We make small household appliances under contract, and several house brands want a robot vacuum cleaner that also mops. Their customers live in flats with hard floors, rugs, low furniture and pets.

1. Volume is 60,000 a year. Factory cost is at most 65 euros, without the dock.
2. It fits a footprint of 370 x 370 mm, passes under furniture with 90 mm of clearance, and weighs at most 3.5 kg.
3. It cleans hard floor for 90 minutes at an average draw of 24 W, from a 14.4 V lithium-ion pack.
4. Its fan is rated at 1,200 Pa.
5. It travels at 0.25 m/s or more, crosses 6 mm sills when not mopping, and stops at stairs.
6. On at least one side it sweeps out to its own widest line.
7. It mops for 40 minutes on one filling at 2 ml a minute, and does not drip when it stands still.
8. It notices furniture at a push of 5 N or less.
9. It cleans in lanes, not at random, and takes commands by Wi-Fi and by our infrared remote.
10. It uses our present dock: 19 V, 0.8 A, an infrared beacon, and two floor contacts 75 mm apart, 44 mm behind the robot's front face. A full charge takes 5 hours at most.
11. Dust is emptied and water filled with the robot standing on its wheels. Hair is cleared from the main pick-up without tools. One screwdriver is enough to change the battery.
12. It must pass IEC 60335-2-2, and the pack IEC 62133-2. For shipping, the pack can be cut off from everything.

We have a press shop, a toolroom, moulding halls, a paint line, electronics assembly and final assembly with ultrasonic welding. Regular suppliers cover castings, springs, turned and sintered parts, extrusions, rubber, blow moulding, foam, paper, motors and cells.

**Design reasoning**

**Ninety millimetres, and what has to share them**

I allow 3.0 kg, so the weight is 29.4 N. With two driven wheels near the middle and a caster in front, I expect the caster to carry about 3 N and each wheel 13 N. The hard cases are a sill, a knock on the front, and the moment when the whole robot lands on one wheel.

Height decides how the robot finds its way. A scanning turret adds about 20 mm. On a 79 mm body that makes 99 mm, and it costs more than any other sensor. A gyroscope and wheel encoders should keep lanes at this price, so the top stays flat.

A round body turns anywhere but wastes its corners. I take a rounded square, 330 mm wide. Its hard corners sweep a circle of about 360 mm as it turns, so it still turns between legs 370 mm apart.

Dust and water compete for the rear. A full-height dust drawer in the tail would push the water over the roller and the electronics. So the water slides out of the tail, and the dust bin lifts out of the top, above the roller. The price is depth. The roller is 42 mm across and the throat of its housing ends at z = 44.8, so the bin's floor is at 47 and its rim just under 72. I win some room back by letting both ends of the bin reach down to 37 beside the housing.

**Wheels that stay on the floor**

A wheel module on vertical slides needs long guides, which collect hair, and its wires flex over the whole stroke. I use a swing arm. The motor sits in a sleeve that is also the pivot, 55 mm ahead of the axle, so the wires leave along the pivot and hardly move. The arm swings 28 degrees, which lowers the wheel by 26 mm. A spring of 1 mm wire, stretched by 26 mm at 0.71 N/mm, pulls with 18.5 N at 24.7 mm above the pivot. That presses the wheel down with 18.5 x 24.7 / 55.2 = 8.3 N. This is less than the 13 N it carries, so the arm rests on its stop and the body keeps its height.

The gears give 44/12 x 48/12 x 46/12 = 56:1. From 4,500 rpm that is 80 rpm, or 0.28 m/s on a 66 mm wheel. The motor gives 3.5 mN m rated, so the wheel gets 0.147 N m at 75% efficiency, and 0.54 at stall. To climb a 6 mm step a wheel needs 13 N x 19 mm = 0.25 N m, so a short burst is enough. It also needs a grip of 19/27 = 0.7, which the soft tyre has to prove. At stall the last mesh carries 0.54 / 0.0184 = 29 N. On teeth of module 0.8 and 5.6 mm width, with a form factor of 0.3, that is 22 MPa, about half the 45 MPa at which moist nylon yields. Fatigue and heat are to be tested.

The wheel overhangs its case, so the near bearing carries about 1.6 times the wheel's load. That one is a ball bearing, 8 x 16 x 5. The far end runs in a plain bore. With the whole robot on one wheel, the ball bearing carries 1.6 x 29.4 = 47 N at rest. The blows of a landing and of a frontal knock are still to be worked out.

The cost aim shapes all four gear trains. The first gear is the same piece in both wheel drives, the side brush and the roller. The second gear serves three of them. All the geared motors are brushed. Acetal and nylon gears alternate, because unlike plastics wear less on each other.

**Hair, air and water**

The roller's motor is 27.7 mm across and cannot go inside a 20 mm tube. It lies parallel behind the roller and drives it through 7.3:1, at about 1,250 rpm. The gear's end is a crowned square, so the roller tilts off it. A frame with four snap hooks holds the roller in and comes off by hand.

One side brush, at the front left, reaches 75 mm from an axis 93 mm off centre. That is 168 mm. With 72 mm it would end at 165, the line of the flank, and any wear would leave it short, so the tufts start 3 mm longer. A second brush would add a motor and a gearbox, and the brief asks for one side only.

A 60 mm impeller at 15,000 rpm has a tip speed of 47 m/s, and 1,200 Pa is 0.45 of density times that speed squared. That is ordinary for a small blower, so I buy one, with a brushless motor. It lies flat under the deck, behind the axle. Air passes from the roller up a throat into the bin, then through gauze, sponge and pleats, down a duct to the fan, and out at the flanks. The bin's rear wall leans 15 degrees, so lifting the bin frees its foam seal after about 2 mm of rubbing.

Gravity feed for the mop would need a valve to stop it. A peristaltic pump meters 2 ml a minute and pinches its tube shut at rest. The tank is 151 x 36 mm inside, and 18 mm of water stands between the outlet and the breather: 98 ml.

**Front, power and wiring**

The bumper hangs on four posts in triangular slots, so a glancing blow also moves it. Two springs push it forward with 1.5 N in all, rising to 3.2 N after its 4 mm of travel. Two microswitches report it. Three cliff sensors look down at the front and the front corners.

The run needs 24 W x 1.5 h = 36 Wh. I want that from cells that have aged to 80% of their capacity too, so the pack needs 36 / 0.8 = 45 Wh. With cells of 2.6 Ah it would hold 37.4 Wh, only four percent more than the run, and ageing would use that up. Four 18650 cells of 3.2 Ah in series hold 14.4 V x 3.2 Ah = 46.1 Wh. The pack has a protection board and a thermistor, and a fuse and a rocker switch follow it. The main board lies flat in the front half, with its sockets along the edges. Leads from the rear run round the outside of the wheel housings. The water runs in 2 x 3.5 mm silicone hose.

**Moulds, assembly and repair**

At 60,000 a year and an assumed 45 s a shot, one cavity runs 750 hours, so each large piece needs only a single-cavity mould. Thermoformed shells would be cheaper to tool, but they cannot carry bosses, posts and wells. The shells are PC-ABS, mostly 2 to 3.5 mm thick, with 0.6 to 1 degree of draft. Slides form the vents and the window seats in the side walls. Gear cases and wheel housings are glass-filled nylon, because they hold shaft centres and spring loads. Foam gaskets and felt are die-cut, and the pins with heads are cold-headed.

The body builds up from the bottom cover: small drives and pump, brush housing, arms, wheel housings, fan, then the deck with its boards. The top arrives with its bumper hung on it, and eight screws from below close the body. The button's lead has a long loop, so it can be plugged in with the top held clear. Skirt, roller, battery, side brush and mop follow from below. The battery door has two screws, and the pack's coupling comes out with the pack.

**Against the brief**

- Cost: not costed. A priced parts list, with labour, has to show 65 euros or less before release. The turretless layout, shared gears, brushed motors and single side brush serve it.
- Size: met, 338 x 333 x 79 mm over the tufts and the tank's grip, against 370 x 370 x 90. Mass: 3.0 kg is an allowance, to be tested.
- Run time: met with new cells, 46.1 / 24 = 1.92 h by their rated capacity, against 1.5 h. Aged to 80% they give 1.54 h, and two percent is too little to promise, so that is to be tested. The price is dearer cells and a longer charge.
- Fan pressure: met at the fan's rating of 1,200 Pa. The roller sees less.
- Speed: met at 14.4 V, 0.28 m/s against 0.25. Missed with a nearly empty pack: 12 V gives about 0.28 x 12 / 14.4 = 0.23 m/s. The wheel motors need a faster winding, to be tested at that voltage. Sills: enough torque, grip to be tested. Stairs: to be tested.
- Edge sweeping: met with new tufts, 93 + 75 = 168 mm on the left, 3 mm beyond the flank. How long those 3 mm last is to be tested with worn tufts. The right has no brush.
- Mopping: met, 98 / 2 = 49 minutes against 40. About 20 ml stays below the outlet. Dripping: to be tested.
- Bumper: 3.2 N from the springs head on, and 3.2 x 4/3 = 4.3 N from the side, where the slots give 3 mm for 4 mm of spring travel. Switches and friction are to be tested. But with a friction of 0.3 in the slots, where PC-ABS rubs on PC-ABS, the push from the side is 3.2 x (4 + 0.9) / (3 - 1.2) = 8.7 N at full travel, which misses the 5 N. Softer springs and more slippery slots must bring it below that, switches included, and still hold the bumper forward over sills.
- Lanes, Wi-Fi and remote: to be tested.
- Dock: contacts met, 75 mm apart and 167 - 123 = 44 mm behind the front face; beacon to be tested. Charging takes at least 3.2 / 0.74 = 4.3 h. That leaves 0.7 h for the taper and the controller's share of the current, to be tested against 5 h.
- Emptying, filling, hair and battery access: met. The bin lifts out upward, the tank slides out rearward, the roller's frame unsnaps by hand, and one screwdriver opens the battery door.
- Standards: to be tested. Shipping cut-off: met by the rocker, but the pack charges only with it on.

The weakest point is the bin, which I estimate at only 0.2 litre of dust; the brands have to be asked if that is enough. The roller's head is fixed to the body and does not follow the floor by itself. With a full tank the caster carries only about 1.5 N, by estimate. Whether the nose lifts in a quick start must be worked out from the pieces' weights.

**Still too stiff at the side, and too slow on a low pack**

The model below still has the old bumper springs and slots, and the slow wheel motors. All three hold up its release.

design.py (build123d, millimetres) builds the pieces and their assembly, and ends with product, the parts list, where each made piece names the folder of its shop programs. Its other words: bodies: what moves as one, the first standing still; joins: how the copies of a body hold; joints: a tree, each at 0 in the pose drawn; after: joints that move first; holds_by: the pair that keeps a setting, or hand, or load; lifted: off the floor for this move; stops: copies that meet at the end of a range; couples: gears, screws, belts and cables; followers: pushed along until they touch; rolls: how it runs on the floor; springs: their two ends; cables: drawn only; order: each copy with the way it comes from, and how far; show: about six seconds of the product at work; comes_out: pulls right out; along: threaded on before the wire is fixed; bends: pressed aside as the other moves; limbs: a latch, tab or flap that bends as part of its piece; yearly: how many are made in a year; spec: the ratings, loads, sizes and flows of such a product; drives: what moves each axis; tools: tool points with their payload. Part 1 of 5:

FILE: design.py
"""Robot vacuum cleaner: a low rounded square on two sprung drive wheels and a caster, with a roller brush
a side brush, a bin that lifts out of the top, and a water tank and a mop at the rear. The front is -y, its left is +x."""

import functools
import math

from build123d import *


DRAFT, SHELL_DRAFT, SHUT_OFF = 0.6, 1.0, 3
SHELL, WALL, THIN, STOUT = 3.0, 2.5, 2.0, 3.5  # the stout walls are those of the front, which takes the blows
PLAY, RUNNING, LEAD_IN, FLANGE_T = 0.3, 0.2, 0.5, 1.5
CUT, KEEP, FAR = Mode.SUBTRACT, Mode.INTERSECT, 200

# ---- Body. A half outline is (depth, radius of the side, of the end, of the corner).
HALF, SIDE_R, CORNER_R, Z_WAIST, FLANK_LEAN = 164, 290, 126, 41, 3.5
Z_FLOOR, Z_EDGE, Z_RIM, Z_CREASE, Z_SHOULDER, Z_TOP = 10, 25.5, 27, 67.5, 74.3, 78
Z_INSIDE = Z_FLOOR + SHELL
FLAT_INSET, NOSE_INSET, SKIRT_INSET = 32, 16.5, 12
SHOULDER_SIZES = (150, (145, 290, 290, 112), (112, 220, 480, 87), -7)
CREST_SIZES = (137, (127.5, 290, 290, 99), (62, 150, 1100, 46), -14)
BROW_SIZES, Z_CHAMFER, Z_BROW, BROW_RISE = (161.5, (161.5, 287, 287, 123), (156.5, 255, 280, 125)), 63.5, 68, 0.7  # the chamfer band round the rear top edge; it widens from the seam to the tail
REAR_WINDOW, REAR_WINDOW_T, REAR_WINDOW_BEARING = (-27, 27, 35, 45.5, 2.5), 1.4, 45  # in the right rear corner
REAR_EYE, REAR_EYE_INSET = (6, 4, 7), 9  # the infrared receiver behind it
BEVEL, GROOVE = 3.3, 7.5
Z_ROOF, Z_PANEL, Z_PANEL_TOP = 72, 74.5, 76.5
SEAM_Y, SEAM_TOP_Y, SEAM_SLANT, SEAM_GAP, SEAM_FOOT_Y = -5, -14, 41, 7.5, -40
APRON_INSET, Z_APRON = 7, 30  # the wall that shows in the seam
VENTS, VENT_REAR, VENT_H = ((33, 13), (40, 18), (47, 23)), 74, 3
Z_DECK, Z_DECK_TOP, DECK_INSET = 42.6, 45.6, 4
RIB_T, SKIRT_RIBS = 1.8, [s * bearing for bearing in (2, 6, 16, 28, 40, 52) for s in (1, -1)]  # bearings
HUMP_Y, Z_HUMP, Z_HUMP_TOP = (-92, -44), 50.6, 53.6
DECK_RIBS, DECK_WALL, Z_DECK_WALL = (12, 26, 92), (31, 61), 60  # x of the ribs ahead of the hump, and of the wall on the deck's front edge
SHELL_SCREWS = [(s * x, y) for x, y in ((61, 55), (150, 4), (106, 123)) for s in (1, -1)]
HUMP_SCREWS = [(-66, -67), (57, -67)]
NOSE_SCREWS = [(59, -135), (-59, -135)]
WELL_D, TOWER_H = 6.4, 12.4
PANEL_SCREWS = [(s * x, y) for x, y in ((110, 27), (104, -74), (78, -108)) for s in (1, -1)]
Z_HANGER = 68
PILOT, SMALL_PILOT, CLEAR, SMALL_CLEAR, BOSS, SMALL_BOSS = 2.3, 1.8, 3.3, 2.5, 6.2, 5
WASHER_T = 0.8
SOUND_SLOTS, SOUND_SLOT = (-60, -50, -22, -12), (7, 71.2)  # width, top

# ---- Bumper
BUMPER_TRAVEL, BUMPER_SWAY, Z_BAND = 4, 3, 41
WINDOW_Z, WINDOW_Y, WINDOW_R, WINDOW_T = (44.5, 65), -43, 3.5, 1.9
STRIP_Z, STRIP_Y, STRIP_T, BAND_PROUD = (31, 37), -60, 1.8, 0.8
Z_LEDGE, Z_LEDGE_TOP, LEDGE_INSET, GUIDE_D, GUIDE_WASHER = 64.5, 67.9, 15, 6, 12
GUIDE_PLACES, SKIRT_PLACES, Z_SKIRT_POST = ((20, 8), (21, 86)), ((8, 10.6), (8, 70)), 47.5  # inset, bearing; the rear guides stand behind the sweep of the swing arms' horns
BUMPER_SPRING, BUMPER_SPRING_Y, BUMPER_SPRING_D = (26, 51), (-157, -140), 5
BUMPER_SWITCH, BUMPER_RIB = (71, -134), (79.8, -141.9)
EYES, EYE_INSET, EYE_BOARD = (0, 42, -42), 22, (28, 18.6)
EYE_VANES, VANE_T, VANE_INSET = (4.3, 13), 1.6, 10.5
SWITCH_BODY, SWITCH_PITCH, LEVER_TIP = (12.8, 6.5, 5.8), 6.5, (12, -6.75)  # subminiature microswitch

# ---- Button and boards
BUTTON_Y, BUTTON_HALF, BUTTON_TRAVEL, Z_BUTTON = -98, 18.7, 0.6, 77.3
LAMP, LAMP_D = (36.5, BUTTON_Y), 4.4
PINHOLE, PINHOLE_D = (29.5, BUTTON_Y), 1.2
BUTTON_PEG, BUTTON_PEG_D = (11, BUTTON_Y), 2.2
BOARD_T = 1.6
KEY_BOARD, KEY_BOARD_SCREWS, KEY_SOCKET = (-30, 46, -110, -87), [(-24.5, -105), (24.5, -91)], (2, -92)
MAIN_BOARD, MAIN_BOARD_CUT, Z_BOARD = (-70, 70, -128, -73), 12, 57
BOARD_SCREWS = [(s * x, y) for x, y in ((65, -78), (20, -123)) for s in (1, -1)]
BOARD_POST = (63, -116)  # bears the push on the front sockets
TACT_H, TACT_TRAVEL = 4.3, 0.25
BATTERY_SOCKET = (55, -80)  # under the main board

# ---- Gears, as (module, teeth, shift)
PINION, FIRST_WHEEL = (0.5, 12, 0.3), (0.5, 44, -0.3)
FIRST_PINION, SECOND_WHEEL = (0.6, 12, 0.3), (0.6, 48, -0.3)
SECOND_PINION, AXLE_WHEEL, SPINDLE_WHEEL = (0.8, 12, 0.3), (0.8, 46, -0.3), (0.8, 36, -0.3)
IDLER, ROLLER_WHEEL = (0.6, 36, -0.3), (0.6, 24, 0.3)
CASE_SPLIT, CASE_DEPTH, GEAR_Z, GEAR_W, LAST_GEAR_W = 10, 16, (2.8, 13.2), 4, 5.4
PIN_D, PIN_Z, PIN_BORE, PIN_SEAT, EAR_R, SPIGOT_H = 2, (1, 15), 2.2, 1.98, 3, 1.3
PINION_Z, PINION_W, PINION_LEAD_IN = 2.5, 5, 0.3
# Motors, as (can, length, shaft, screw pitch)
WHEEL_MOTOR, ROLLER_MOTOR, SIDE_MOTOR = (24.4, 30.8, 2, 17), (27.7, 32.6, 2.3, 16), (24.4, 17, 2, 16)
MOTOR_BOSS, MOTOR_FACE_T, KNURL = 6.4, 3.5, 0.05

# ---- Drive wheels
AXLE_Y, WHEEL_D, WHEEL_W, WHEEL_X, RIM_D, TREADS = -6, 66, 18, 100, 55, 16
ARM_X, Z_PIVOT, DROP = 119.2, 35, 28
SLEEVE_D, SLEEVE_L, ARM_NOSE_R = 29, 22.6, 22
STUB_D, STUB_X = 8, (136.2, 138.8)  # the pivot's outer end, and the fork that it lies in
HORN, HORN_R, HORN_BOSS = (-5, 24.5), 3.5, 5.1
AXLE_D, AXLE_HEX, AXLE_Z, BEARING_D, BEARING_W = 8, 6.5, (-13, -3), 16, 5  # ball bearing 688
BEARING_PRESS = 0.09
WELL_X, WELL_Y, WELL_ARM_Y, Z_WELL_RIM = (98.8, 136.2), (-51, 29), (-68, 23), 19.5
ARCH_R, Z_HOUSING, Z_HOUSING_ROOF, HOUSING_FRONT = 35, 21, 52.5, -78.5
HOUSING_SCREWS = [(108, -82.5, Z_PIVOT), (104, 35.5, Z_HOUSING), (126, 35.5, Z_HOUSING)]
ANCHOR_Y, ANCHOR_D, SPRING_D, SPRING_X = 26, 4.6, 7.6, ARM_X + 6
DROP_SWITCH, SWITCH_BOSS_H = (108.9, -46.2), 8

# ---- Caster
CASTER_Y, CASTER_WELL_D, Z_CASTER_ROOF, Z_STEM = -112, 39, 32.2, 40.8
CASTER_D, CASTER_W, CASTER_RIM, TRAIL, CASTER_PIN, STEM_D, STEM_L = 22, 18, 17.4, 7, 3, 4, 16
STEM_HEAD, CASTER_PIN_HEAD, CASTER_PIN_L, PIN_POINT = (7, 1.4), (4.6, 1), 24, 0.4

# ---- Roller brush
ROLLER_Y, ROLLER_D, TUBE_D, TUBE_X, ROLLER_BITE = -12, 42, 20, (-70, 73.5), 1  # blades and bristles bend on the floor by the bite
Z_ROLLER = ROLLER_D / 2 - ROLLER_BITE
CHEVRON, ROLLER_REST, BLADE_T = 48, 45, 1.6
GUARD_X, GUARD_D, Z_GUARD, GUARD_Y = 28, 1.5, 4.5, (-39.5, 11.8)
GUARD_BEND, GUARD_RAMP, Z_GUARD_KNEE, GUARD_BOSS_H = 2.5, 25, 10.6, 2.5
CHAMBER_R, CHAMBER_X, Z_CHAMBER_TOP, THROAT_LEAN = 21.8, (-87, 78), 43.5, 25
FRAME, FRAME_WINDOW, Z_FRAME = (-89, 80, -43, 17.5), (-74, 77, -33, 9), 9.5
Z_FRAME_WAIST, Z_WELL_WAIST = Z_FLOOR + 0.6, Z_WELL_RIM - 1  # where the openings in the floor are narrowest
SKID_Y, SKID_T, Z_SKID = (-30, 13.4), 2, 3.5
LATCHES, LATCH_W, Z_LATCH = ((-58, -1), (62, -1), (-82, 1), (56, 1)), 8, 24
BRUSH_HOUSING_SCREWS = [(-45, -48), (78, -48), (-92.8, ROLLER_Y)]
CAP_X, CAP_W, JOURNAL_D, ROLLER_SQUARE, SQUARE_WAIST, SQUARE_CROWN = (-81, -74), 14, 8, 5, (72.6, 73.6), 9
BUSH, JOURNAL_PIN = (3, 6, 4), (3, 12)  # bore, outside, length; diameter, length
ROLLER_BEARING_D, ROLLER_BEARING_W, Z_ROLLER_BEARING = 12, 3.5, 1.8  # ball bearing MR128
GEARBOX_X, ROLLER_CASE_R, IDLER_RISE, TRAIN_RISE, GEARBOX_FOOT = 80.5, 14.2, 22, 2, (74, 54, 21)
BELLY, Z_BELLY, BELLY_POCKET = (-6.5, 9.5), 11.4, (78.3, 96.8, -21, 5)  # under its output gear the case is open, and a pocket in the floor closes it

# ---- Side brush. Its tufts slope down from the hub, bend on the floor, and sweep out to the wall beside the flank.
SIDE_BRUSH, SIDE_RECESS_D, Z_SIDE_RECESS, Z_SIDE_CASE = (93, -98), 28, 16.5, 34.7
SIDE_TRAIN_ANGLE, BRUSH_ANGLE, BRUSH_R, BRUSH_DROOP = 23, -90, 75, 20
HUB_D, HUB_Z, HUB_ARM_W, Z_HUB_ARM, SPINDLE_D, SPINDLE_HEX = 24, (4.6, 9.6), 5, 3, 7, 5.5
TUFT_ROOT, TUFT_D, TUFT_GRIP, TUFT_KNEE, TUFT_BEND, TUFT_TIP, TUFT_BITE = (12.4, 7.4), 2.5, 7, 14, 25, (5.6, 1.8), 0.3

# ---- Underside
BATTERY, BATTERY_AT = (70, 37.5, 37.5), (13, -67.2, 12.8)  # four 18650 cells, two by two
ALCOVE, BATTERY_PLUG, BATTERY_PLUG_AT = (43, 60.3, -85.4, -74.6), (6, 9.6, 20), (57, -80, 21)  # for the pack's lead and its coupling
DOOR, DOOR_NOTCH, DOOR_CORNER, DOOR_SCREWS = (-35, 73, -89.5, -46), (-26, -80), (63, -73), [(-29, -73), (67, -74)]
PAD_AT, PAD, PAD_T, PAD_FIELD = (37.5, -123), (22, 8), 0.5, (30, 13)
CLIFFS, CLIFF_SIZE, CLIFF_WELL, Z_CLIFF = [(23.6, 0), (23, 57), (23, -57)], (17, 6.4), (20, 6.4), 24
FLOOR_WINDOW, FLOOR_WINDOW_SIZE, FLOOR_WINDOW_T = (72.5, -118.5), (35, 17, 8.4), 1.8
FLOOR_SENSOR, FLOOR_SENSOR_SIZE = (65, -115.5), (10, 7, 1.5)  # tells carpet from hard floor, between one tuft and the next
COMB_ENDS, COMB_H = ((87, -51), (55, -112)), 6  # the tufts pass under it, and it strips the hair off them
MASTER_SWITCH, Z_MASTER = (142, 50), 22.5
REAR_POCKET, Z_REAR_POCKET, SKID_BAR, SKID_BAR_Y, Z_SKID_BAR = (-18.5, 18.5, 119, 131), 16, (31, 2.4), 123.5, 9.2  # the bar catches the tail on a sill
MOP_SLOT, MOP_SLOT_SIZE, Z_MOP_CATCH = (75.5, 110), (2.6, 8), 16

# ---- Mop. It clips into the two slots, under the nozzles
MOP_FRONT, MOP_CORNER, MOP_WAIST, MOP_WAIST_R, Z_MOP, MOP_PAD_T = (108, 64), (72, 84, 34), 101, 80, 3.7, 4  # the floor presses the pad by 0.3
NOZZLES, DRIP_D, CUP_D, MOP_RIB = [(52, 96), (-52, 96)], 4, 12, (190, 82)

# ---- Bin
LID_SIZES, Z_LID = (99.5, (48, 500, 2000, 17), (48, 500, 2000, 17), -14), 74
LID_SKIRT_Y, Z_LID_SKIRT, LID_NOTCH = -38, 65.5, 25
LID_HINGE, LID_OPEN, EAR_W, KNUCKLE_R, HINGE_PIN, HINGE_PIN_HEAD = (58, 27.65, 68), 168, 3.4, 2.35, (2, 10), (3.4, 0.8)
THUMB_W, THUMB_TURN, LUG_W, Z_LUG = 18, 4.5, 8, 59  # the lid's latch
BIN, BIN_R, BIN_WALL, Z_BIN, BIN_LEAN = (-92, 92, -58, 25), 15, 2, 47, 15  # the rear wall leans, so that lifting frees the seals
Z_SUMP, SUMP_X, SADDLE_R, SADDLE_SLOPE, BIN_ROUND, SUMP_PLAY = 37, 45, 27, 35, (2, 1), 0.4  # its ends reach down on both sides of the roller's housing
Z_LID_LEDGE, Z_SKIRT_LEDGE = Z_LID - PLAY, Z_LID_SKIRT - 0.5  # the ledges round the pocket
BIN_STEP, BIN_SEATS, POCKET_REAR = (-42.5, 54.2), ((82, -12), (14, -32), (14, 10)), 30.6
INLET, FLAP_PEGS, PORT, Z_PORT = (-32, 32, -10.5, -1.5), [(x, 1.8) for x in (-24, 0, 24)], (64, 12), 60
FILTER_HALF, FILTER_Y, FILTER_Z, FILTER_LAYERS, FILTER_TAB = 73, 3.9, (49.8, 71.6), (0.4, 2, 6.5), (34, 56, 7)  # gauze, sponge, pleats
RELEASE, RELEASE_R = (-22.25, 22.25, -21, -1.2), 7
RELEASE_HINGE, RELEASE_TURN, RELEASE_SPRING_Y, LEVER_HALF, LEVER_T, TRUNNION = (-46, Z_LID - FLANGE_T), 7.5, 5.4, 17, 2.4, (2.7, 21.5)
BOLT_Y, TAB_W, TAB_T, TAB_SLOT, Z_TAB = -17.5, 11, 1.6, (5, 63), 55  # the forked catch on each side of the bin
BOLT_W, BOLT_X, BOLT_Z, BOLT_TRAVEL, RAMP_X, Z_TRAY, CATCH_X, WING_SLANT = 8, (8, 96), (63.7, 67.2), 2.2, 14, 61.5, (94.4, 96.7), 35
EJECTORS, EJECTOR_TRAVEL, Z_EJECTOR_SEAT, Z_EJECTOR_GUIDE = [(33, -39.7), (-33, 15.6)], 11, 33, 27.5
CLIP_GROOVE, CLIP_D, CLIP_T = 3.2, 7, 0.6  # E-clip DIN 6799
BIN_LIFT = 62
# Gaskets of soft open-cell polyester foam, 5 kPa at a quarter's squeeze: their thickness, what is left of it when fitted, and the bead that presses them
INLET_GASKET_T, PORT_GASKET_T, FILTER_GASKET_T, FAN_GASKET_T, LID_SEAL_T, SQUEEZED = 3, 2, 3, 3, 2, 0.72
GASKET_W, LID_SEAL_W, BEAD_W, BEAD_H = 3.5, 3.2, 1, 0.8

# ---- Fan and duct
FAN, FAN_Z, IMPELLER_D, FAN_INLET, VOLUTE_R, FAN_MOUTH = (-6, 50), (22.8, 40.6), 60, 24, (33, 40), -40
FAN_EARS, FAN_EAR_R, GROMMET_T = (45, 185, 335), 44, 1.5
EXHAUST_FOAM, EXHAUST_FOAM_AT = (30, 20, 10), (-88, 82)
DUCT_R, Z_DUCT, HOOD_HALF, HOOD_Y, Z_HOOD, DUCT_SCREWS = 17, 57.2, 38, 47, 70.5, [(-44, 44), (44, 44)]
LEAD_HOLES = [(77, -82), (-77, -82), (112, -92), (-112, -92), (104, 60), (-104, 60), (0, -133), (-41, -132)]

# ---- Tank and pump
BAY_FRONT, BAY_R, BAY_X, BAY_MOUTH = 58.7, 38, 43, (86, 180)
TUB_HALF, TUB_FRONT, TUB_REAR, Z_TUB, TANK_TRAVEL, KERB_Y = 78, 87, 128, (45.8, 62), 110, 78
KEY_HALF, KEY_REAR, KEY_R, GRIP, GRIP_Y = 30.5, 82.5, 8, (29, 10), 76
KEY_POSTS, KEY_SPRING, KEY_TRAVEL, Z_KEY_FLOOR, KEY_SLEEVE_Z, Z_KEY_SPRING = [(20, 64), (-20, 64)], (0, 70), 3, 68, (62, 70), 65.3
Z_CATCH, HOOK_RAMP, HOOK_W, KEY_RIB_X = 70.8, 30, 13.6, 18
FILL, FILL_D, BREATHER, BREATHER_D = (48, 54), 9, (48, 70), 1
VALVE, VALVE_D, SPIGOT_Y, SPIGOT_D, SPIGOT_BORE, SPIGOT_PITCH, Z_SPIGOT_TAIL = (-60, 52), 7, (71, 93), 4, 1.8, 17, 37
PUMP, PUMP_EARS, PUMP_PORTS, PUMP_L = (-50.5, -108, 28.5), [(-4, 18), (-4, -18)], [(-11, 21, 6), (-11, 21, -6)], 22.5
HOSE_D, BARB_D, BARB_L, Z_NOZZLE = 3.5, 3, 5, 19


# ======== Outlines. Each is a function of (inset, z) that gives a closed wire.


def tan(angle):
    return math.tan(math.radians(angle))


def polar(radius, angle, about=(0, 0)):
    return (about[0] + radius * math.cos(math.radians(angle)), about[1] + radius * math.sin(math.radians(angle)))


def both(*points):
    """Each point, and its twin on the other side."""
    return [(s * p[0], *p[1:]) for p in points for s in (1, -1)]


def arc_centres(half, depth, side_r, end_r, corner_r):
    """The centres of the side, corner and end arcs of a quarter outline."""
    side, end = Vector(half - side_r, 0), Vector(0, depth - end_r)
    way, gap = (end - side).normalized(), (end - side).length
    along = ((side_r - corner_r) ** 2 - (end_r - corner_r) ** 2 + gap**2) / (2 * gap)
    return side, side + way * along + Vector(-way.Y, way.X) * math.sqrt((side_r - corner_r) ** 2 - along**2), end


def bowed(half, front, rear, y=0):
    """A rectangle with bowed sides and round corners."""

    def wire(inset, z):
        edges = []
        for turn, (depth, side_r, end_r, corner_r) in ((1, rear), (-1, front)):
            side, corner, end = arc_centres(half, depth, side_r, end_r, corner_r)
            first, second = (corner - side).normalized(), (corner - end).normalized()
            points = [side + way * (side_r - inset) for way in (Vector(1, 0), (Vector(1, 0) + first).normalized(), first)]
            points += [corner + way * (corner_r - inset) for way in ((first + second).normalized(), second)]
            points += [Vector(0, depth - inset)] + [Vector(-p.X, p.Y) for p in points[::-1]]
            points = [Vector(turn * p.X, y + turn * p.Y, z) for p in points]
            edges += [Edge.make_three_point_arc(*points[k : k + 3]) for k in range(0, 10, 2)]
        return Wire(edges)

    return wire


def belt(*circles):
    """A line drawn tight round circles (x, y, r), anticlockwise; a negative radius is an inside corner."""

    def wire(inset, z):
        pairs = list(zip(circles, circles[1:] + circles[:1]))
        normals = [math.degrees(math.atan2(b[1] - a[1], b[0] - a[0]) - math.acos((a[2] - b[2]) / math.dist(a[:2], b[:2]))) for a, b in pairs]
        edges = []
        for k, (a, b) in enumerate(pairs):
            on = lambda c, angle: (*polar(c[2] - inset, angle, c), z)
            sweep = (normals[k] - normals[k - 1]) % 360 - (360 if a[2] < 0 else 0)
            edges.append(Edge.make_three_point_arc(*(on(a, normals[k - 1] + sweep * t) for t in (0, 0.5, 1))))
            edges.append(Edge.make_line(on(a, normals[k]), on(b, normals[k])))
        return Wire(edges)

    return wire


def rectangle(x0, x1, y0, y1, r=0):
    (x0, x1), (y0, y1) = sorted((x0, x1)), sorted((y0, y1))
    if r:
        return belt((x0 + r, y0 + r, r), (x1 - r, y0 + r, r), (x1 - r, y1 - r, r), (x0 + r, y1 - r, r))
    return lambda i, z: Wire.make_polygon([(x0 + i, y0 + i, z), (x1 - i, y0 + i, z), (x1 - i, y1 - i, z), (x0 + i, y1 - i, z)])


def centred(width, depth, r=0):
    return rectangle(-width / 2, width / 2, -depth / 2, depth / 2, r)


def leaning(x0, x1, y0, y1, r, top, lean):
    """A rectangle whose rear side leans: it has its size at the top."""
    return lambda inset, z: rectangle(x0, x1, y0, y1 + (z - top) * tan(lean), r)(inset, z)


def raked(x0, x1, y0, y1, r, depth):
    """A rectangle on the rear corner, with its size at a depth. Its front end is raked, so that a slide draws out of it sideways."""
    return lambda inset, z: rectangle(x0, x1 + (z + depth) * tan(REAR_WINDOW_BEARING + SHUT_OFF), y0, y1, r)(inset, z)


def across(width, x0=-FAR, x1=FAR):
    """A band along the line of the bin's bolts."""
    return rectangle(x0, x1, BOLT_Y - width / 2, BOLT_Y + width / 2)


def circle(d):
    return lambda inset, z: Wire.make_circle(d / 2 - inset, Plane.XY.offset(z))


def hexagon(flats):
    return lambda inset, z: Wire.make_polygon([(*polar((flats - 2 * inset) / math.sqrt(3), 60 * k), z) for k in range(6)])


def polygon(*points):
    return lambda inset, z: Wire.make_polygon([(*p, z) for p in points])


def teeth(module, count, shift):
    """Involute teeth of 20 degrees, with backlash; the first lies on +x."""
    involute = lambda r: math.degrees(math.tan(a := math.acos(min(base / r, 1))) - a)
    pitch = module * count / 2
    base, root, tip = pitch * math.cos(math.radians(20)), pitch + (shift - 1.25) * module, pitch + (shift + 1) * module
    thick = module * (math.pi / 2 + 2 * shift * tan(20) - 0.1)
    half = lambda r: math.degrees(thick / 2 / pitch) + involute(pitch) - involute(r)
    foot = base if base > root + 0.1 else root

    def wire(inset, z):
        edges = []
        for k in range(count):
            at = lambda r, side, n=k: (*polar(r, 360 * n / count + side * half(r)), z)
            flank = (foot, (foot + tip) / 2, tip)
            edges += [Edge.make_line(at(root, -1), at(foot, -1))] if foot > root else []
            edges += [Edge.make_three_point_arc(*(at(r, -1) for r in flank)), Edge.make_line(at(tip, -1), at(tip, 1))]
            edges += [Edge.make_three_point_arc(*(at(r, 1) for r in flank[::-1]))]
            edges += [Edge.make_line(at(foot, 1), at(root, 1))] if foot > root else []
            edges += [Edge.make_line(at(root, 1), at(root, -1, k + 1))]
        return Wire(edges)

    return wire


PLAN = bowed(HALF, *[(HALF, SIDE_R, SIDE_R, CORNER_R)] * 2)
BROW, SHOULDER, CREST, LID = bowed(*BROW_SIZES), bowed(*SHOULDER_SIZES), bowed(*CREST_SIZES), bowed(*LID_SIZES)
BUTTON = bowed(BUTTON_HALF, *[(BUTTON_HALF, 45, 45, 12)] * 2, BUTTON_Y)
BAY = belt((-BAY_X, BAY_FRONT + BAY_R, BAY_R), (BAY_X, BAY_FRONT + BAY_R, BAY_R), *both((*BAY_MOUTH, 5)))
KEY = belt(*both((KEY_HALF - 1, BAY_FRONT + 1, 1))[::-1], *both((KEY_HALF - 2 - KEY_R, KEY_REAR - KEY_R, KEY_R)))
KEY_WELL = belt(*both((KEY_HALF - 2.5, BAY_FRONT - 5, 3))[::-1], *both((KEY_HALF - 2 - KEY_R, KEY_REAR - KEY_R, KEY_R)))
Z_BIN_RIM = Z_LID - SQUEEZED * LID_SEAL_T - BEAD_H
TUB = leaning(*BIN, BIN_R, Z_BIN_RIM, math.degrees(math.atan(tan(BIN_LEAN) - tan(SHELL_DRAFT))))
BIN_RIM = rectangle(*BIN, BIN_R)
BIN_BACK = Plane((0, BIN[3] - (Z_BIN_RIM - Z_PORT) * tan(BIN_LEAN), Z_PORT), x_dir=(-1, 0, 0), z_dir=(0, 1, -tan(BIN_LEAN)))
POCKET = rectangle(BIN[0] - 0.8, BIN[1] + 0.8, BIN[2] - 0.05, POCKET_REAR, BIN_R)
RELEASE_PAD = rectangle(*RELEASE, RELEASE_R)
RELEASE_Y = (RELEASE[2] + RELEASE[3]) / 2
GUIDE_SLOT = belt(*[(x, y, GUIDE_D / 2 + 0.05) for x, y in ((0, 0), (BUMPER_SWAY, BUMPER_TRAVEL), (-BUMPER_SWAY, BUMPER_TRAVEL))])


def flank(z):
    """The inset of the side wall at a height."""
    return (z - Z_WAIST) * tan(FLANK_LEAN)


def on_rim(inset, bearing):
    """A place inside the rim whose -y looks out, bearing degrees to the left of straight ahead."""
    _, corner, end = arc_centres(HALF, HALF, SIDE_R, SIDE_R, CORNER_R)
    centre, radius = (end, SIDE_R) if tan(abs(bearing)) < corner.X / (corner.Y - end.Y) else (corner, CORNER_R)
    return Location(polar(radius - inset, bearing - 90, (math.copysign(centre.X, bearing), -centre.Y)), bearing)


def rim_points(places):
    return both(*(tuple(on_rim(*place).position)[:2] for place in places))


GUIDES, SKIRT_SCREWS = rim_points(GUIDE_PLACES), rim_points(SKIRT_PLACES)
REAR_CORNER = Rot(0, 0, 180) * on_rim(0, REAR_WINDOW_BEARING)
REAR_PANE = raked(*REAR_WINDOW, 2.5)
REAR_FACE, ON_REAR_EYE = Plane(REAR_CORNER * Location(Plane.XZ)), REAR_CORNER * Pos(0, REAR_EYE_INSET)
BODY_FROM_REAR = Plane(Location(REAR_FACE).inverse())


# ======== Features


def true_plane(face):
    """A flat side of a loft as a plane."""
    if face.geom_type == GeomType.BSPLINE and face.is_planar:
        return Face(Wire.make_polygon([face.position_at(u, v) for u, v in ((0, 0), (1, 0), (1, 1), (0, 1))]))
    return face


class Lofted(BasePartObject):
    """An outline lofted straight from level to level, each as (inset, z)."""

    def __init__(self, outline, *levels, on=Plane.XY, mode=Mode.ADD):
        lofted = Solid.make_loft([outline(*level) for level in levels], ruled=True)
        super().__init__(Solid(Shell([true_plane(face) for face in lofted.faces()])).fix().transform_shape(on.reverse_transform), mode=mode)


class Drafted(Lofted):
    """An outline extruded from z0, where it has its size, to z1, narrowing by the draft."""

    def __init__(self, outline, z0, z1, inset=0, draft=DRAFT, on=Plane.XY, mode=Mode.ADD):
        super().__init__(outline, (inset, z0), (inset + abs(z1 - z0) * tan(draft), z1), on=on, mode=mode)


class Straight(BasePartObject):
    """An outline extruded without draft."""

    def __init__(self, outline, z0, z1, inset=0, on=Plane.XY, mode=Mode.ADD):
        super().__init__(Solid.extrude(Face(outline(inset, z0)), (0, 0, z1 - z0)).transform_shape(on.reverse_transform), mode=mode)


class Cored(Drafted):
    """A hole that a drafted pin forms from z0 to z1; d is its size half way."""

    def __init__(self, d, z0, z1, on=Plane.XY, mode=CUT):
        super().__init__(circle(d), z0, z1, -abs(z1 - z0) / 2 * tan(DRAFT), DRAFT, on, mode)


def screw_boss(z0, z1, small=False, floor=None):
    """A boss from z0 to z1, cored for a thread-forming screw down to floor."""
    Drafted(circle(SMALL_BOSS if small else BOSS), z1, z0, draft=-DRAFT)
    Cored(SMALL_PILOT if small else PILOT, z1, z0 if floor is None else floor)


def bore(d, mouth, floor, lead_in=LEAD_IN):
    """A hole without draft, with a chamfer at its mouth."""
    Lofted(circle(d), (-lead_in, mouth), (0, mouth + math.copysign(lead_in, floor - mouth)), (0, floor), mode=CUT)


def nosed(outline, root, tip, lead_in=LEAD_IN, draft=DRAFT):
    """A shaft with a chamfer at its tip."""
    neck = tip - math.copysign(lead_in, tip - root)
    Lofted(outline, (0, root), (inset := abs(neck - root) * tan(draft), neck), (inset + lead_in, tip))


def socket(outline, mouth, floor, lead_in=LEAD_IN):
    """A drafted pocket with a chamfer at its mouth."""
    Lofted(outline, (-lead_in, mouth), (0, mouth + math.copysign(lead_in, floor - mouth)), (abs(floor - mouth) * tan(DRAFT), floor), mode=CUT)


def corners(part, hollow):
    """The edges of a part's hollow corners, or of its outer ones."""
    normals = {}
    for face in part.faces():
        for edge in face.edges():
            normals.setdefault(edge, []).append(face.normal_at(edge @ 0.5))
    return [edge for edge, (a, b) in normals.items() if a.get_angle(b) > 5 and part.is_inside(edge @ 0.5 + (a - b) * 0.05) == hollow]


def bead(outline, z0, z1, inset, on=Plane.XY):
    """A narrow ridge that presses a gasket; its crest is at z1."""
    with BuildPart() as ridge:
        Drafted(outline, z1, z0, inset=inset, draft=-DRAFT, on=on)
        Drafted(outline, z1, z0, inset=inset + BEAD_W, on=on, mode=CUT)
    return ridge.part


# ======== Gear trains. Each lies in the frame of its case: the motor's face is z = 0 and its shaft points up.


def spacing(a, b):
    return a[0] * (a[1] + b[1]) / 2


def train(centres, meshes, last=0):
    """Places for the gears of a train, from the motor to the output, each turned so that its teeth mesh."""
    turns = [last]
    for k in range(len(meshes), 0, -1):
        (_, small, _), (_, large, _) = meshes[k - 1]
        way = math.degrees(math.atan2(centres[k - 1][1] - centres[k][1], centres[k - 1][0] - centres[k][0]))
        turns.insert(0, way + 180 + 180 / small - (turns[0] - way) * large / small)
    return [Location(centre, turn) for centre, turn in zip(centres, turns)]


WHEEL_MESHES = [(PINION, FIRST_WHEEL), (FIRST_PINION, SECOND_WHEEL), (SECOND_PINION, AXLE_WHEEL)]
SIDE_MESHES = [(PINION, FIRST_WHEEL), (FIRST_PINION, SECOND_WHEEL), (SECOND_PINION, SPINDLE_WHEEL)]
ROLLER_MESHES = [(PINION, FIRST_WHEEL), (FIRST_PINION, IDLER), (IDLER, ROLLER_WHEEL)]
WHEEL_SHAFTS, SIDE_SHAFTS = ([(sum(spacing(*mesh) for mesh in meshes[:k]), 0) for k in range(4)] for meshes in (WHEEL_MESHES, SIDE_MESHES))
ROLLER_SHAFTS = [(0, 0)]
for mesh, rise in zip(ROLLER_MESHES, (0, TRAIN_RISE, IDLER_RISE)):
    ROLLER_SHAFTS.append(polar(spacing(*mesh), 180 + rise, ROLLER_SHAFTS[-1]))

ARM_L, SIDE_L = WHEEL_SHAFTS[3][0], SIDE_SHAFTS[3][0]
ARM_SLOPE = math.degrees(math.asin((Z_PIVOT - WHEEL_D / 2) / ARM_L))
PIVOT_Y = AXLE_Y - polar(ARM_L, ARM_SLOPE)[0]
ARM_OUTLINE = belt((0, 0, SLEEVE_D / 2 + PLAY), (ARM_L, 0, ARM_NOSE_R))
ARM_EARS = [polar(SLEEVE_D / 2 + 2.6, 205), (ARM_L + ARM_NOSE_R + 2.4, 0)]
SIDE_OUTLINE = belt((0, 0, 13.2), (SIDE_SHAFTS[2][0], -0.2, 17.5), (SIDE_L, 0, 17.7), (SIDE_SHAFTS[2][0], 0.2, 17.5))
SIDE_EARS = [polar(15.6, 125), polar(15.6, -125), (SIDE_L - 4, -20.1)]
ROLLER_OUTLINE = belt((0, 0, ROLLER_CASE_R), (*ROLLER_SHAFTS[2], ROLLER_CASE_R), (*ROLLER_SHAFTS[3], 10.6), (ROLLER_SHAFTS[2][0] - 1, -24.5, -10))
ROLLER_EARS = [polar(16.6, 40), polar(16.6, -38), polar(13, 125, ROLLER_SHAFTS[3])]

ARMS = [Location(Plane((s * ARM_X, PIVOT_Y, Z_PIVOT), x_dir=(0, *polar(1, -ARM_SLOPE)), z_dir=(s, 0, 0))) for s in (1, -1)]
SIDE_CASE = Location(Plane((*polar(-SIDE_L, SIDE_TRAIN_ANGLE, SIDE_BRUSH), Z_SIDE_CASE), x_dir=(*polar(1, SIDE_TRAIN_ANGLE), 0), z_dir=(0, 0, -1)))
ROLLER_MOTOR_AT = (ROLLER_Y - ROLLER_SHAFTS[3][0], Z_ROLLER - ROLLER_SHAFTS[3][1])
GEARBOX = Location(Plane((GEARBOX_X, *ROLLER_MOTOR_AT), x_dir=(0, 1, 0), z_dir=(1, 0, 0)))


def point(place, x=0, y=0, z=0):
    return tuple((place * Pos(x, y, z)).position)


def on_arm(at, drop=0):
    """Where a point of the swing arm lies, as (y, z)."""
    return point(ARMS[0] * Rot(0, 0, -drop), *at)[1:]


SIDE_SCREWS = [point(SIDE_CASE, *ear)[:2] for ear in SIDE_EARS]
PUMP_SCREWS = [(PUMP[0] + x, PUMP[1] + y) for x, y in PUMP_EARS]
SPIGOT_SCREWS = [(VALVE[0] + s * SPIGOT_PITCH / 2, SPIGOT_Y[0]) for s in (1, -1)]
FAN_SCREWS = [polar(FAN_EAR_R, angle, FAN) for angle in FAN_EARS]
Z_FAN_POST = FAN_Z[0] + WALL + GROMMET_T - PLAY
Z_THROAT, Z_HUB_SOCKET = Z_BIN - SQUEEZED * INLET_GASKET_T, HUB_Z[0] + 4
Z_SPRING, Z_UP_STOP = on_arm(HORN)[1], on_arm(ARM_EARS[1])[1] + EAR_R
Z_ANCHOR = Z_SPRING + SPRING_D / 2 + 0.2
SPRING_Y = (on_arm(HORN)[0] + HORN_BOSS / 2, ANCHOR_Y - ANCHOR_D / 2)


# ======== The skin


@functools.cache
def skin(wall=0.0, side=None):
    """The body above its rim; with a wall, the room inside it."""
    side, z_crease, z_foot = wall if side is None else side, Z_CREASE - 0.55 * wall, Z_RIM - bool(wall)
    with BuildPart() as body:
        Lofted(PLAN, (flank(z_foot) + side, z_foot), (flank(z_crease) + side, z_crease))
        add(Solid.make_loft([PLAN(flank(z_crease) + side, z_crease), SHOULDER(0.3 * side, Z_SHOULDER - wall), CREST(0, Z_TOP - wall)]))
    return body.part


@functools.cache
def rear_skin(wall=0.0):
    """The skin behind the seam, where a chamfer takes the place of the crease."""
    z_foot, z_chamfer = Z_RIM - bool(wall), Z_CHAMFER - 0.35 * wall
    brow = Pos(0, 0, Z_BROW - 0.85 * wall) * Rot(BROW_RISE, 0, 0) * BROW(0.5 * wall, 0)
    with BuildPart() as body:
        Lofted(PLAN, (flank(z_foot) + wall, z_foot), (flank(z_chamfer) + wall, z_chamfer))
        add(Solid.make_loft([PLAN(flank(z_chamfer) + wall, z_chamfer), brow], ruled=True))
        add(Solid.make_loft([brow, SHOULDER(0.3 * wall, Z_SHOULDER - wall), CREST(0, Z_TOP - wall)]))
    return body.part


@functools.cache
def saucer(wall=0.0, top=Z_RIM, rim=None):
    """The underside: a flat floor and a slope up to the rim; with a wall, the room inside it."""
    rim, slope = flank(Z_RIM) if rim is None else rim, (Z_EDGE - Z_FLOOR) / (FLAT_INSET - flank(Z_RIM))
    knee = Z_FLOOR + (FLAT_INSET - rim) * slope + 1.1 * wall
    with BuildPart() as body:
        Lofted(PLAN, (FLAT_INSET + 0.2 * wall, Z_FLOOR + wall), (rim, knee), (rim - bool(wall) * (top - knee) * tan(DRAFT), top))
    return body.part


def seam_plan(gap):
    """What lies ahead of the seam, from above. Its inset moves it forward."""
    apex, top = SEAM_Y - gap, SEAM_TOP_Y - gap
    corners = [(FAR, -FAR), (FAR, apex + (apex - top) * (FAR - HALF) / (HALF - CREST_SIZES[0])), (CREST_SIZES[0], top)]
    return lambda inset, z: polygon(*[(s * x, y - inset) for s in (1, -1) for x, y in corners[::s]])(0, z)


@functools.cache
def front_half(gap=0.0):
    """All that lies ahead of the chevron seam at the flanks."""
    apex = SEAM_Y - gap
    with BuildPart() as half:
        Straight(seam_plan(gap), 0, 90)
        Straight(polygon((apex - 70 * tan(SEAM_SLANT), Z_CREASE - 70), (FAR, Z_CREASE - 70), (FAR, Z_CREASE + 25), (apex + 25 * tan(SEAM_SLANT), Z_CREASE + 25)),
                 -FAR - 1, FAR + 1, on=Plane.YZ, mode=CUT)
    return half.part


def window_outline():
    (low, high), r = WINDOW_Z, WINDOW_R
    return belt((-FAR, low + r, r), (WINDOW_Y - (high - low - 2 * r) * tan(SEAM_SLANT), low + r, r), (WINDOW_Y, high - r, r), (-FAR, high - r, r))


def side_wall(inset, mode, on=Plane.XY):
    Lofted(PLAN, (flank(Z_RIM) + inset, Z_RIM), (flank(Z_CREASE) + inset, Z_CREASE), on=on, mode=mode)


def bevel(depth):
    """The opening for the panel, with its bright chamfer."""
    Lofted(CREST, (BEVEL + 0.05, depth), (BEVEL, Z_PANEL_TOP), (-2.6, Z_TOP + 1), mode=CUT)


def vents(s, mode):
    """The exhaust slots in one flank."""
    for z, y in VENTS:
        Drafted(belt((y, z, VENT_H / 2), (VENT_REAR, z, VENT_H / 2)), s * (HALF + 2), s * (HALF - 17), inset=-0.15, on=Plane.YZ, mode=mode)


def sound_slots(mode):
    """The buzzer's way out, through the riser at the foot of the groove."""
    with BuildPart(mode=mode):
        for x in SOUND_SLOTS:
            Drafted(rectangle(x - SOUND_SLOT[0] / 2, x + SOUND_SLOT[0] / 2, -FAR, BUTTON_Y), Z_LEDGE - 1, SOUND_SLOT[1])
        Drafted(CREST, Z_LEDGE - 1, Z_ROOF, inset=GROOVE - 0.5, draft=3, mode=KEEP)


def aprons():
    """The set-back walls and floors that close the seams behind the bumper's ends, each on a web along the shell's edge."""
    with BuildPart() as apron:
        add(rear_skin(SHELL / 2))
        with BuildPart(mode=CUT):
            add(front_half())
            add(skin(STOUT + 1, APRON_INSET), mode=CUT)
        with BuildPart(mode=CUT):
            side_wall(APRON_INSET + THIN, Mode.ADD)
            Straight(PLAN, Z_LEDGE, Z_CREASE, mode=CUT)
        Drafted(seam_plan(0), Z_TOP, Z_LEDGE_TOP, mode=CUT)
        Straight(CREST, Z_LEDGE, Z_TOP, inset=GROOVE + THIN / 2, mode=CUT)
        Drafted(seam_plan(-THIN), Z_TOP, Z_APRON, mode=KEEP)
        add(front_half(-SHELL), mode=KEEP)
        add(front_half(SEAM_GAP + THIN), mode=CUT)
    return apron.part


def hook_notch(mode):
    """The notch in the bay's front wall that the tank's key hooks into."""
    Drafted(rectangle(-HOOK_W / 2 - 1.5, HOOK_W / 2 + 1.5, BAY_FRONT - WALL - 1, BAY_FRONT), Z_CATCH, Z_DECK_TOP, draft=-SHUT_OFF - 1, mode=mode)


def rear_window_seat():
    """The rebate for the rear window, and the opening that the receiver looks through."""
    with BuildPart() as seat:
        Drafted(REAR_PANE, -8, 2, inset=-0.2, draft=0, on=REAR_FACE)
        side_wall(REAR_WINDOW_T + 0.05, CUT)
        Drafted(raked(-8, 8, Z_DECK - REAR_EYE[2] + 0.9, Z_DECK - 0.6, 2, SHELL), 0, -SHELL - 1, on=REAR_FACE)
    return seat.part


def lid_recess():
    """The room for the bin's lid: a broad ledge under its plate, and a lower one under its skirt."""
    with BuildPart() as recess:
        Drafted(LID, Z_PANEL + 1, Z_SKIRT_LEDGE, inset=-0.5)
        Drafted(rectangle(-FAR, FAR, LID_SKIRT_Y + 0.5, FAR), Z_LID_LEDGE, Z_SKIRT_LEDGE - 1, draft=-DRAFT, mode=CUT)
    return recess.part


def bin_opening():
    """The opening in the ledges, with notches for the catches, the hinges and the thumb latch."""
    hinge_x, hinge_y, _ = LID_HINGE
    notches = [across(TAB_W + 2, -BOLT_X[1] - 1, BOLT_X[1] + 1), rectangle(-THUMB_W / 2 - 1, THUMB_W / 2 + 1, BIN[2] - 4.2, 0)]
    notches += [rectangle(s * (hinge_x - 5.6), s * (hinge_x + 6.4), 0, hinge_y + KNUCKLE_R + 0.5) for s in (1, -1)]
    with BuildPart() as opening:
        Drafted(BIN_RIM, Z_PANEL, Z_SKIRT_LEDGE - THIN - 1, inset=-0.5)
        for notch in notches:
            Drafted(notch, Z_PANEL, Z_SKIRT_LEDGE - THIN - 1)
    return opening.part


def make_top_shell():
    with BuildPart() as shell:
        add(rear_skin())
        add(rear_skin(SHELL), mode=CUT)
        Drafted(CREST, Z_TOP - 1, Z_ROOF, inset=-0.5)
        add(front_half(), mode=CUT)
        add(aprons())
        bevel(Z_PANEL)
        with BuildPart():  # the roof runs on under the panel and steps down to the ledge that carries the bumper
            Drafted(CREST, Z_PANEL, Z_LEDGE, inset=GROOVE, draft=-SHELL_DRAFT)
            Straight(PLAN, Z_LEDGE, Z_LEDGE_TOP, inset=LEDGE_INSET)
            with Locations(*GUIDES[2:]):
                Straight(GUIDE_SLOT, Z_LEDGE, Z_LEDGE_TOP, inset=-SHELL)
            Drafted(CREST, Z_LEDGE, Z_PANEL - STOUT, inset=GROOVE + THIN, draft=SHELL_DRAFT, mode=CUT)
            Drafted(rectangle(-FAR, FAR, SEAM_TOP_Y + 0.6, FAR), Z_TOP, Z_LEDGE - 1, draft=-DRAFT, mode=CUT)
        with BuildPart():  # wall of the tank's bay, and the posts for the screws from below
            Drafted(BAY, Z_TOP, Z_TUB[1], inset=-WALL)
            with Locations(*SHELL_SCREWS):
                Drafted(circle(BOSS), Z_DECK_TOP + TOWER_H, Z_TOP, draft=-DRAFT)
            add(rear_skin(SHELL / 2), mode=KEEP)
        Drafted(BAY, Z_TOP + 1, Z_DECK_TOP, inset=-0.2, mode=CUT)
        hook_notch(CUT)
        for (x, y), depth in zip(SHELL_SCREWS, (16, 16, 13, 13, 10, 10)):
            with Locations((x, y, Z_DECK_TOP + TOWER_H)):
                Cored(PILOT, 0, depth)
        with BuildPart():  # the step for the lid's skirt, eased round the towers beside it
            Drafted(LID, Z_ROOF, Z_SKIRT_LEDGE - THIN, inset=-0.5 - THIN)
            Drafted(rectangle(-FAR, FAR, LID_SKIRT_Y + 0.5 + THIN, FAR), Z_ROOF, Z_SKIRT_LEDGE - THIN - 1, draft=-DRAFT, mode=CUT)
            with Locations(*HUMP_SCREWS):
                Drafted(rectangle(-1, 1, BOSS / 2 - 1, BOSS), Z_ROOF, Z_HUMP_TOP + TOWER_H + 1)
                Straight(circle(BOSS + 1.2), Z_SKIRT_LEDGE - THIN, Z_HUMP_TOP + TOWER_H + 0.2, mode=CUT)
        with Locations(*HUMP_SCREWS):
            screw_boss(Z_ROOF, Z_HUMP_TOP + TOWER_H, floor=Z_PANEL)
        with Locations(*KEY_BOARD_SCREWS):
            screw_boss(Z_ROOF, Z_HANGER, small=True, floor=Z_PANEL)
        with Locations(*PANEL_SCREWS):
            Drafted(circle(SMALL_BOSS + 4.6), Z_ROOF, Z_HANGER - THIN)
            Drafted(circle(SMALL_BOSS + 0.7), Z_PANEL, Z_HANGER, mode=CUT)
            Straight(circle(SMALL_CLEAR), Z_HANGER, Z_HANGER - THIN, mode=CUT)
        add([lid_recess(), bin_opening(), rear_window_seat()], mode=CUT)
        Straight(BUTTON, Z_HANGER, Z_PANEL + 1, inset=-2.1, mode=CUT)
        with Locations(LAMP):
            Straight(circle(LAMP_D + 3.2), Z_HANGER, Z_PANEL + 1, mode=CUT)
        with Locations(*both(PINHOLE)):
            Straight(circle(PINHOLE_D + 2), Z_HANGER, Z_PANEL + 1, mode=CUT)
        with Locations(*GUIDES):  # the springs centre the posts in the points of these slots, and a glancing blow moves them along one side
            Straight(GUIDE_SLOT, Z_LEDGE - 1, Z_LEDGE_TOP + 0.01, mode=CUT)
        sound_slots(CUT)
        for s in (1, -1):
            vents(s, CUT)
    return shell.part


def make_rear_window():
    with BuildPart() as window:
        Drafted(REAR_PANE, -8, 2, draft=0)
        side_wall(0, KEEP, BODY_FROM_REAR)
        side_wall(REAR_WINDOW_T, CUT, BODY_FROM_REAR)
    return window.part


def make_top_panel():
    with BuildPart() as panel:
        Straight(CREST, Z_PANEL, Z_PANEL_TOP, inset=BEVEL + PLAY)
        Straight(rectangle(-FAR, FAR, -FAR, SEAM_TOP_Y - 2), Z_PANEL, Z_PANEL_TOP, mode=CUT)
        Straight(CREST, Z_PANEL, Z_PANEL_TOP, inset=GROOVE)
        Lofted(LID, (-0.5, Z_PANEL), (-0.5, Z_PANEL_TOP - 0.5), (-1, Z_PANEL_TOP), mode=CUT)
        Lofted(BUTTON, (-0.25, Z_PANEL), (-0.25, Z_PANEL_TOP - 0.8), (-1.2, Z_PANEL_TOP), mode=CUT)
        with Locations(LAMP):
            Straight(circle(LAMP_D), Z_PANEL, Z_PANEL_TOP, mode=CUT)
        with Locations(*both(PINHOLE)):
            Straight(circle(PINHOLE_D), Z_PANEL, Z_PANEL_TOP, mode=CUT)
        with Locations(*PANEL_SCREWS):
            screw_boss(Z_PANEL, Z_HANGER, small=True)
    return panel.part

def make_button():
    z_flange, z_under = Z_PANEL - FLANGE_T, Z_BUTTON - THIN
    with BuildPart() as button:
        Lofted(BUTTON, (0, Z_PANEL), (0.04, Z_BUTTON - 0.8), (1.2, Z_BUTTON))
        Drafted(BUTTON, z_flange, Z_PANEL, inset=-1.4)
        Drafted(BUTTON, z_flange, z_under, inset=1.6, mode=CUT)
        with Locations(*both(BUTTON_PEG)):  # each carries a spring, and runs in a hole of the board
            nosed(circle(BUTTON_PEG_D), z_under, Z_HANGER - BOARD_T - LEAD_IN, PLAY)
        with Locations((0, BUTTON_Y)):
            Straight(circle(3), z_under, Z_HANGER + TACT_H + BUTTON_TRAVEL - TACT_TRAVEL)
    return button.part


def make_light_guide():
    with BuildPart() as guide:
        Straight(circle(LAMP_D - 0.1), Z_PANEL, Z_PANEL_TOP)
        Straight(circle(LAMP_D + 2.4), Z_PANEL - 1.2, Z_PANEL)
        Drafted(circle(3), Z_PANEL - 1.2, Z_HANGER + 2, draft=2)
    return guide.part


def eye_openings(mode):
    """What the three infrared boards look through."""
    low, high = WINDOW_Z[0] + 3.5, WINDOW_Z[1] - 3.5
    Drafted(rectangle(-16, 16, low, high, 2), HALF + 2, HALF - 8, on=Plane.XZ, mode=mode)
    x, y, _ = on_rim(0, EYES[1]).position
    for s in (1, -1):
        Drafted(rectangle(y - 7, y + 16, low, high, 2), s * (x + 20), s * (x - 20), on=Plane.YZ, mode=mode)


def make_bumper():
    spring_x, z_rib = BUMPER_SPRING[0], Z_DECK_TOP + 1
    with BuildPart() as bumper:
        add(skin())
        add(skin(STOUT), mode=CUT)
        add(front_half(SEAM_GAP), mode=KEEP)
        Straight(centred(2 * FAR, 2 * FAR), 0, Z_BAND, mode=CUT)
        with BuildPart():  # guide posts, posts for the skirt, spring seats and the ribs that trip the switches
            with Locations(*GUIDES):
                Straight(circle(GUIDE_D), Z_LEDGE - 0.2, Z_LEDGE_TOP + 0.2)
                Drafted(circle(GUIDE_D), Z_LEDGE_TOP + 0.2, Z_TOP, draft=-DRAFT)
                Drafted(centred(GUIDE_WASHER, 1.5), Z_LEDGE_TOP + 0.2, Z_TOP, draft=-DRAFT)
            with Locations(*SKIRT_SCREWS):
                Drafted(circle(SMALL_BOSS), Z_SKIRT_POST, Z_TOP, draft=-DRAFT)
            with Locations(*both((spring_x, 0))):
                Drafted(rectangle(-0.6, 0.6, -FAR, BUMPER_SPRING_Y[0] - 0.05), z_rib, Z_TOP, draft=-DRAFT)
                with Locations(*both((BUMPER_SPRING_D / 2 + 0.9, 0))):
                    Drafted(rectangle(-0.6, 0.6, -FAR, BUMPER_SPRING_Y[0] + 2), z_rib, Z_TOP, draft=-DRAFT)
            with Locations(*both((BUMPER_RIB[0], 0))):
                Drafted(rectangle(-0.8, 0.8, -FAR, BUMPER_RIB[1]), z_rib, Z_TOP, draft=-DRAFT)
            add(skin(SHELL / 2, STOUT - 0.5), mode=KEEP)
        bevel(Z_PANEL - 1)
        with Locations(*GUIDES):
            Cored(PILOT, Z_LEDGE - 1, Z_LEDGE + 9.6)
        with Locations(*SKIRT_SCREWS):
            Cored(SMALL_PILOT - 0.1, Z_SKIRT_POST, Z_SKIRT_POST + 18)
        with BuildPart(mode=CUT):  # the rebate for the window
            Straight(window_outline(), -FAR, FAR, inset=-0.2, on=Plane.YZ)
            side_wall(WINDOW_T + 0.05, CUT)
        eye_openings(CUT)
    return bumper.part


def make_bumper_window():
    with BuildPart() as window:
        side_wall(0, Mode.ADD)
        side_wall(WINDOW_T, CUT)
        Straight(window_outline(), -FAR, FAR, on=Plane.YZ, mode=KEEP)
    return window.part


def band(z):
    """The inset of the skirt's upright band at a height."""
    return flank(z) - BAND_PROUD


def make_bumper_skirt():
    with BuildPart() as skirt:
        add(saucer(rim=band(Z_RIM)))
        Lofted(PLAN, (band(Z_RIM), Z_RIM), (band(Z_BAND), Z_BAND))
        with BuildPart(mode=CUT):
            add(saucer(STOUT, Z_BAND + 1, 2.5))
            with Locations(*SKIRT_SCREWS):
                Drafted(circle(8), Z_SKIRT_POST, Z_FLOOR, draft=-DRAFT, mode=CUT)
            with Locations(*(on_rim(0, bearing) for bearing in SKIRT_RIBS)):
                Drafted(rectangle(-RIB_T / 2, RIB_T / 2, 0, SKIRT_INSET - 0.6), Z_FLOOR, Z_BAND - 0.5, mode=CUT)
        with Locations(*SKIRT_SCREWS):
            Drafted(circle(8), Z_SKIRT_POST, Z_BAND, draft=-DRAFT)
            Drafted(circle(4.7), Z_SKIRT_POST - THIN, Z_FLOOR, draft=-DRAFT, mode=CUT)
            Straight(circle(SMALL_CLEAR), Z_BAND, Z_SKIRT_POST, mode=CUT)
        Drafted(PLAN, Z_FLOOR - 1, Z_SKIRT_POST, inset=SKIRT_INSET, draft=-DRAFT, mode=CUT)
        add(front_half(SEAM_GAP), mode=KEEP)
    return skirt.part


def make_rub_strip():
    low, high = STRIP_Z
    with BuildPart() as strip:
        Lofted(PLAN, (band(low) - 0.8, low), (band(low) - STRIP_T, (low + high) / 2 - 1), (band(low) - STRIP_T, (low + high) / 2 + 1), (band(high) - 0.8, high))
        Lofted(PLAN, (band(Z_RIM) - 0.05, Z_RIM), (band(Z_BAND) - 0.05, Z_BAND), mode=CUT)
        Straight(rectangle(-FAR, FAR, STRIP_Y, FAR), Z_RIM, Z_BAND, mode=CUT)
    return strip.part


def door_outline():
    """A plate with a notch, and with one corner cut back along the comb."""
    (x0, x1, y0, y1), (nx, ny), (cx, cy) = DOOR, DOOR_NOTCH, DOOR_CORNER
    return belt((nx + 3, y0 + 3, 3), (cx, y0 + 3, 3), (x1 - 3, cy, 3), (x1 - 3, y1 - 3, 3), (x0 + 3, y1 - 3, 3), (x0 + 3, ny + 3, 3), (nx - 3, ny - 3, -3))


def well_outline(s):
    """The opening for a wheel and its swing arm."""
    (x0, x1), (y0, y1), (ay0, ay1) = WELL_X, WELL_Y, WELL_ARM_Y
    corners = [(x0 + 1, y0 + 1, 1), (ARM_X - 3.3, y0 - 3, -3), (ARM_X + 0.7, ay0 + 1, 1), (x1 - 3, ay0 + 3, 3), (x1 - 1, ay1 - 1, 1), (ARM_X + 3.7, ay1 + 2.4, -2.4), (ARM_X + 0.3, y1 - 1, 1), (x0 + 1, y1 - 1, 1)]
    return belt(*[(s * x, y, r) for x, y, r in corners][::s])


SCREW_WELLS = [(SHELL_SCREWS + NOSE_SCREWS, Z_DECK), (HUMP_SCREWS, Z_HUMP)]
Z_DOOR = Z_FLOOR + WALL
MASTER_RECESS = centred(17, 23, 2)
BATTERY_BAY = rectangle(*(middle + s * size / 2 for middle, size in zip(BATTERY_AT[:2], BATTERY) for s in (-1, 1)), 0.4)


def battery_opening(mode):
    """The battery's bay, and the alcove beside it, whose edges lean: there the halves of the mould shut on each other."""
    Drafted(BATTERY_BAY, Z_DECK, 0, inset=-PLAY, draft=-DRAFT, mode=mode)
    Drafted(rectangle(*ALCOVE), Z_DECK, 0, draft=-SHUT_OFF, mode=mode)


def waisted(outline, inset, waist, top):
    """An opening in the floor that is drafted both ways from the height where the mould parts."""
    Lofted(outline, *[(inset - abs(z - waist) * tan(DRAFT), z) for z in (0, waist, top)])


def sleeve_seat(s):
    """The room for a swing arm's sleeve, which follows its taper."""
    with Locations((0, PIVOT_Y, Z_PIVOT)):
        Drafted(circle(SLEEVE_D - 0.2 + RUNNING), s * ARM_X, s * (WELL_X[0] - 4), draft=0.5, on=Plane.YZ, mode=CUT)


def floor_window(depth, inset=0):
    """The skin of the underside inside the oval, to a depth."""
    with BuildPart() as oval:
        with Locations(FLOOR_WINDOW):
            Straight(centred(*FLOOR_WINDOW_SIZE), 0, Z_EDGE, inset=inset)
        add(saucer(depth, Z_RIM + 3, 3.9), mode=CUT)
    return oval.part
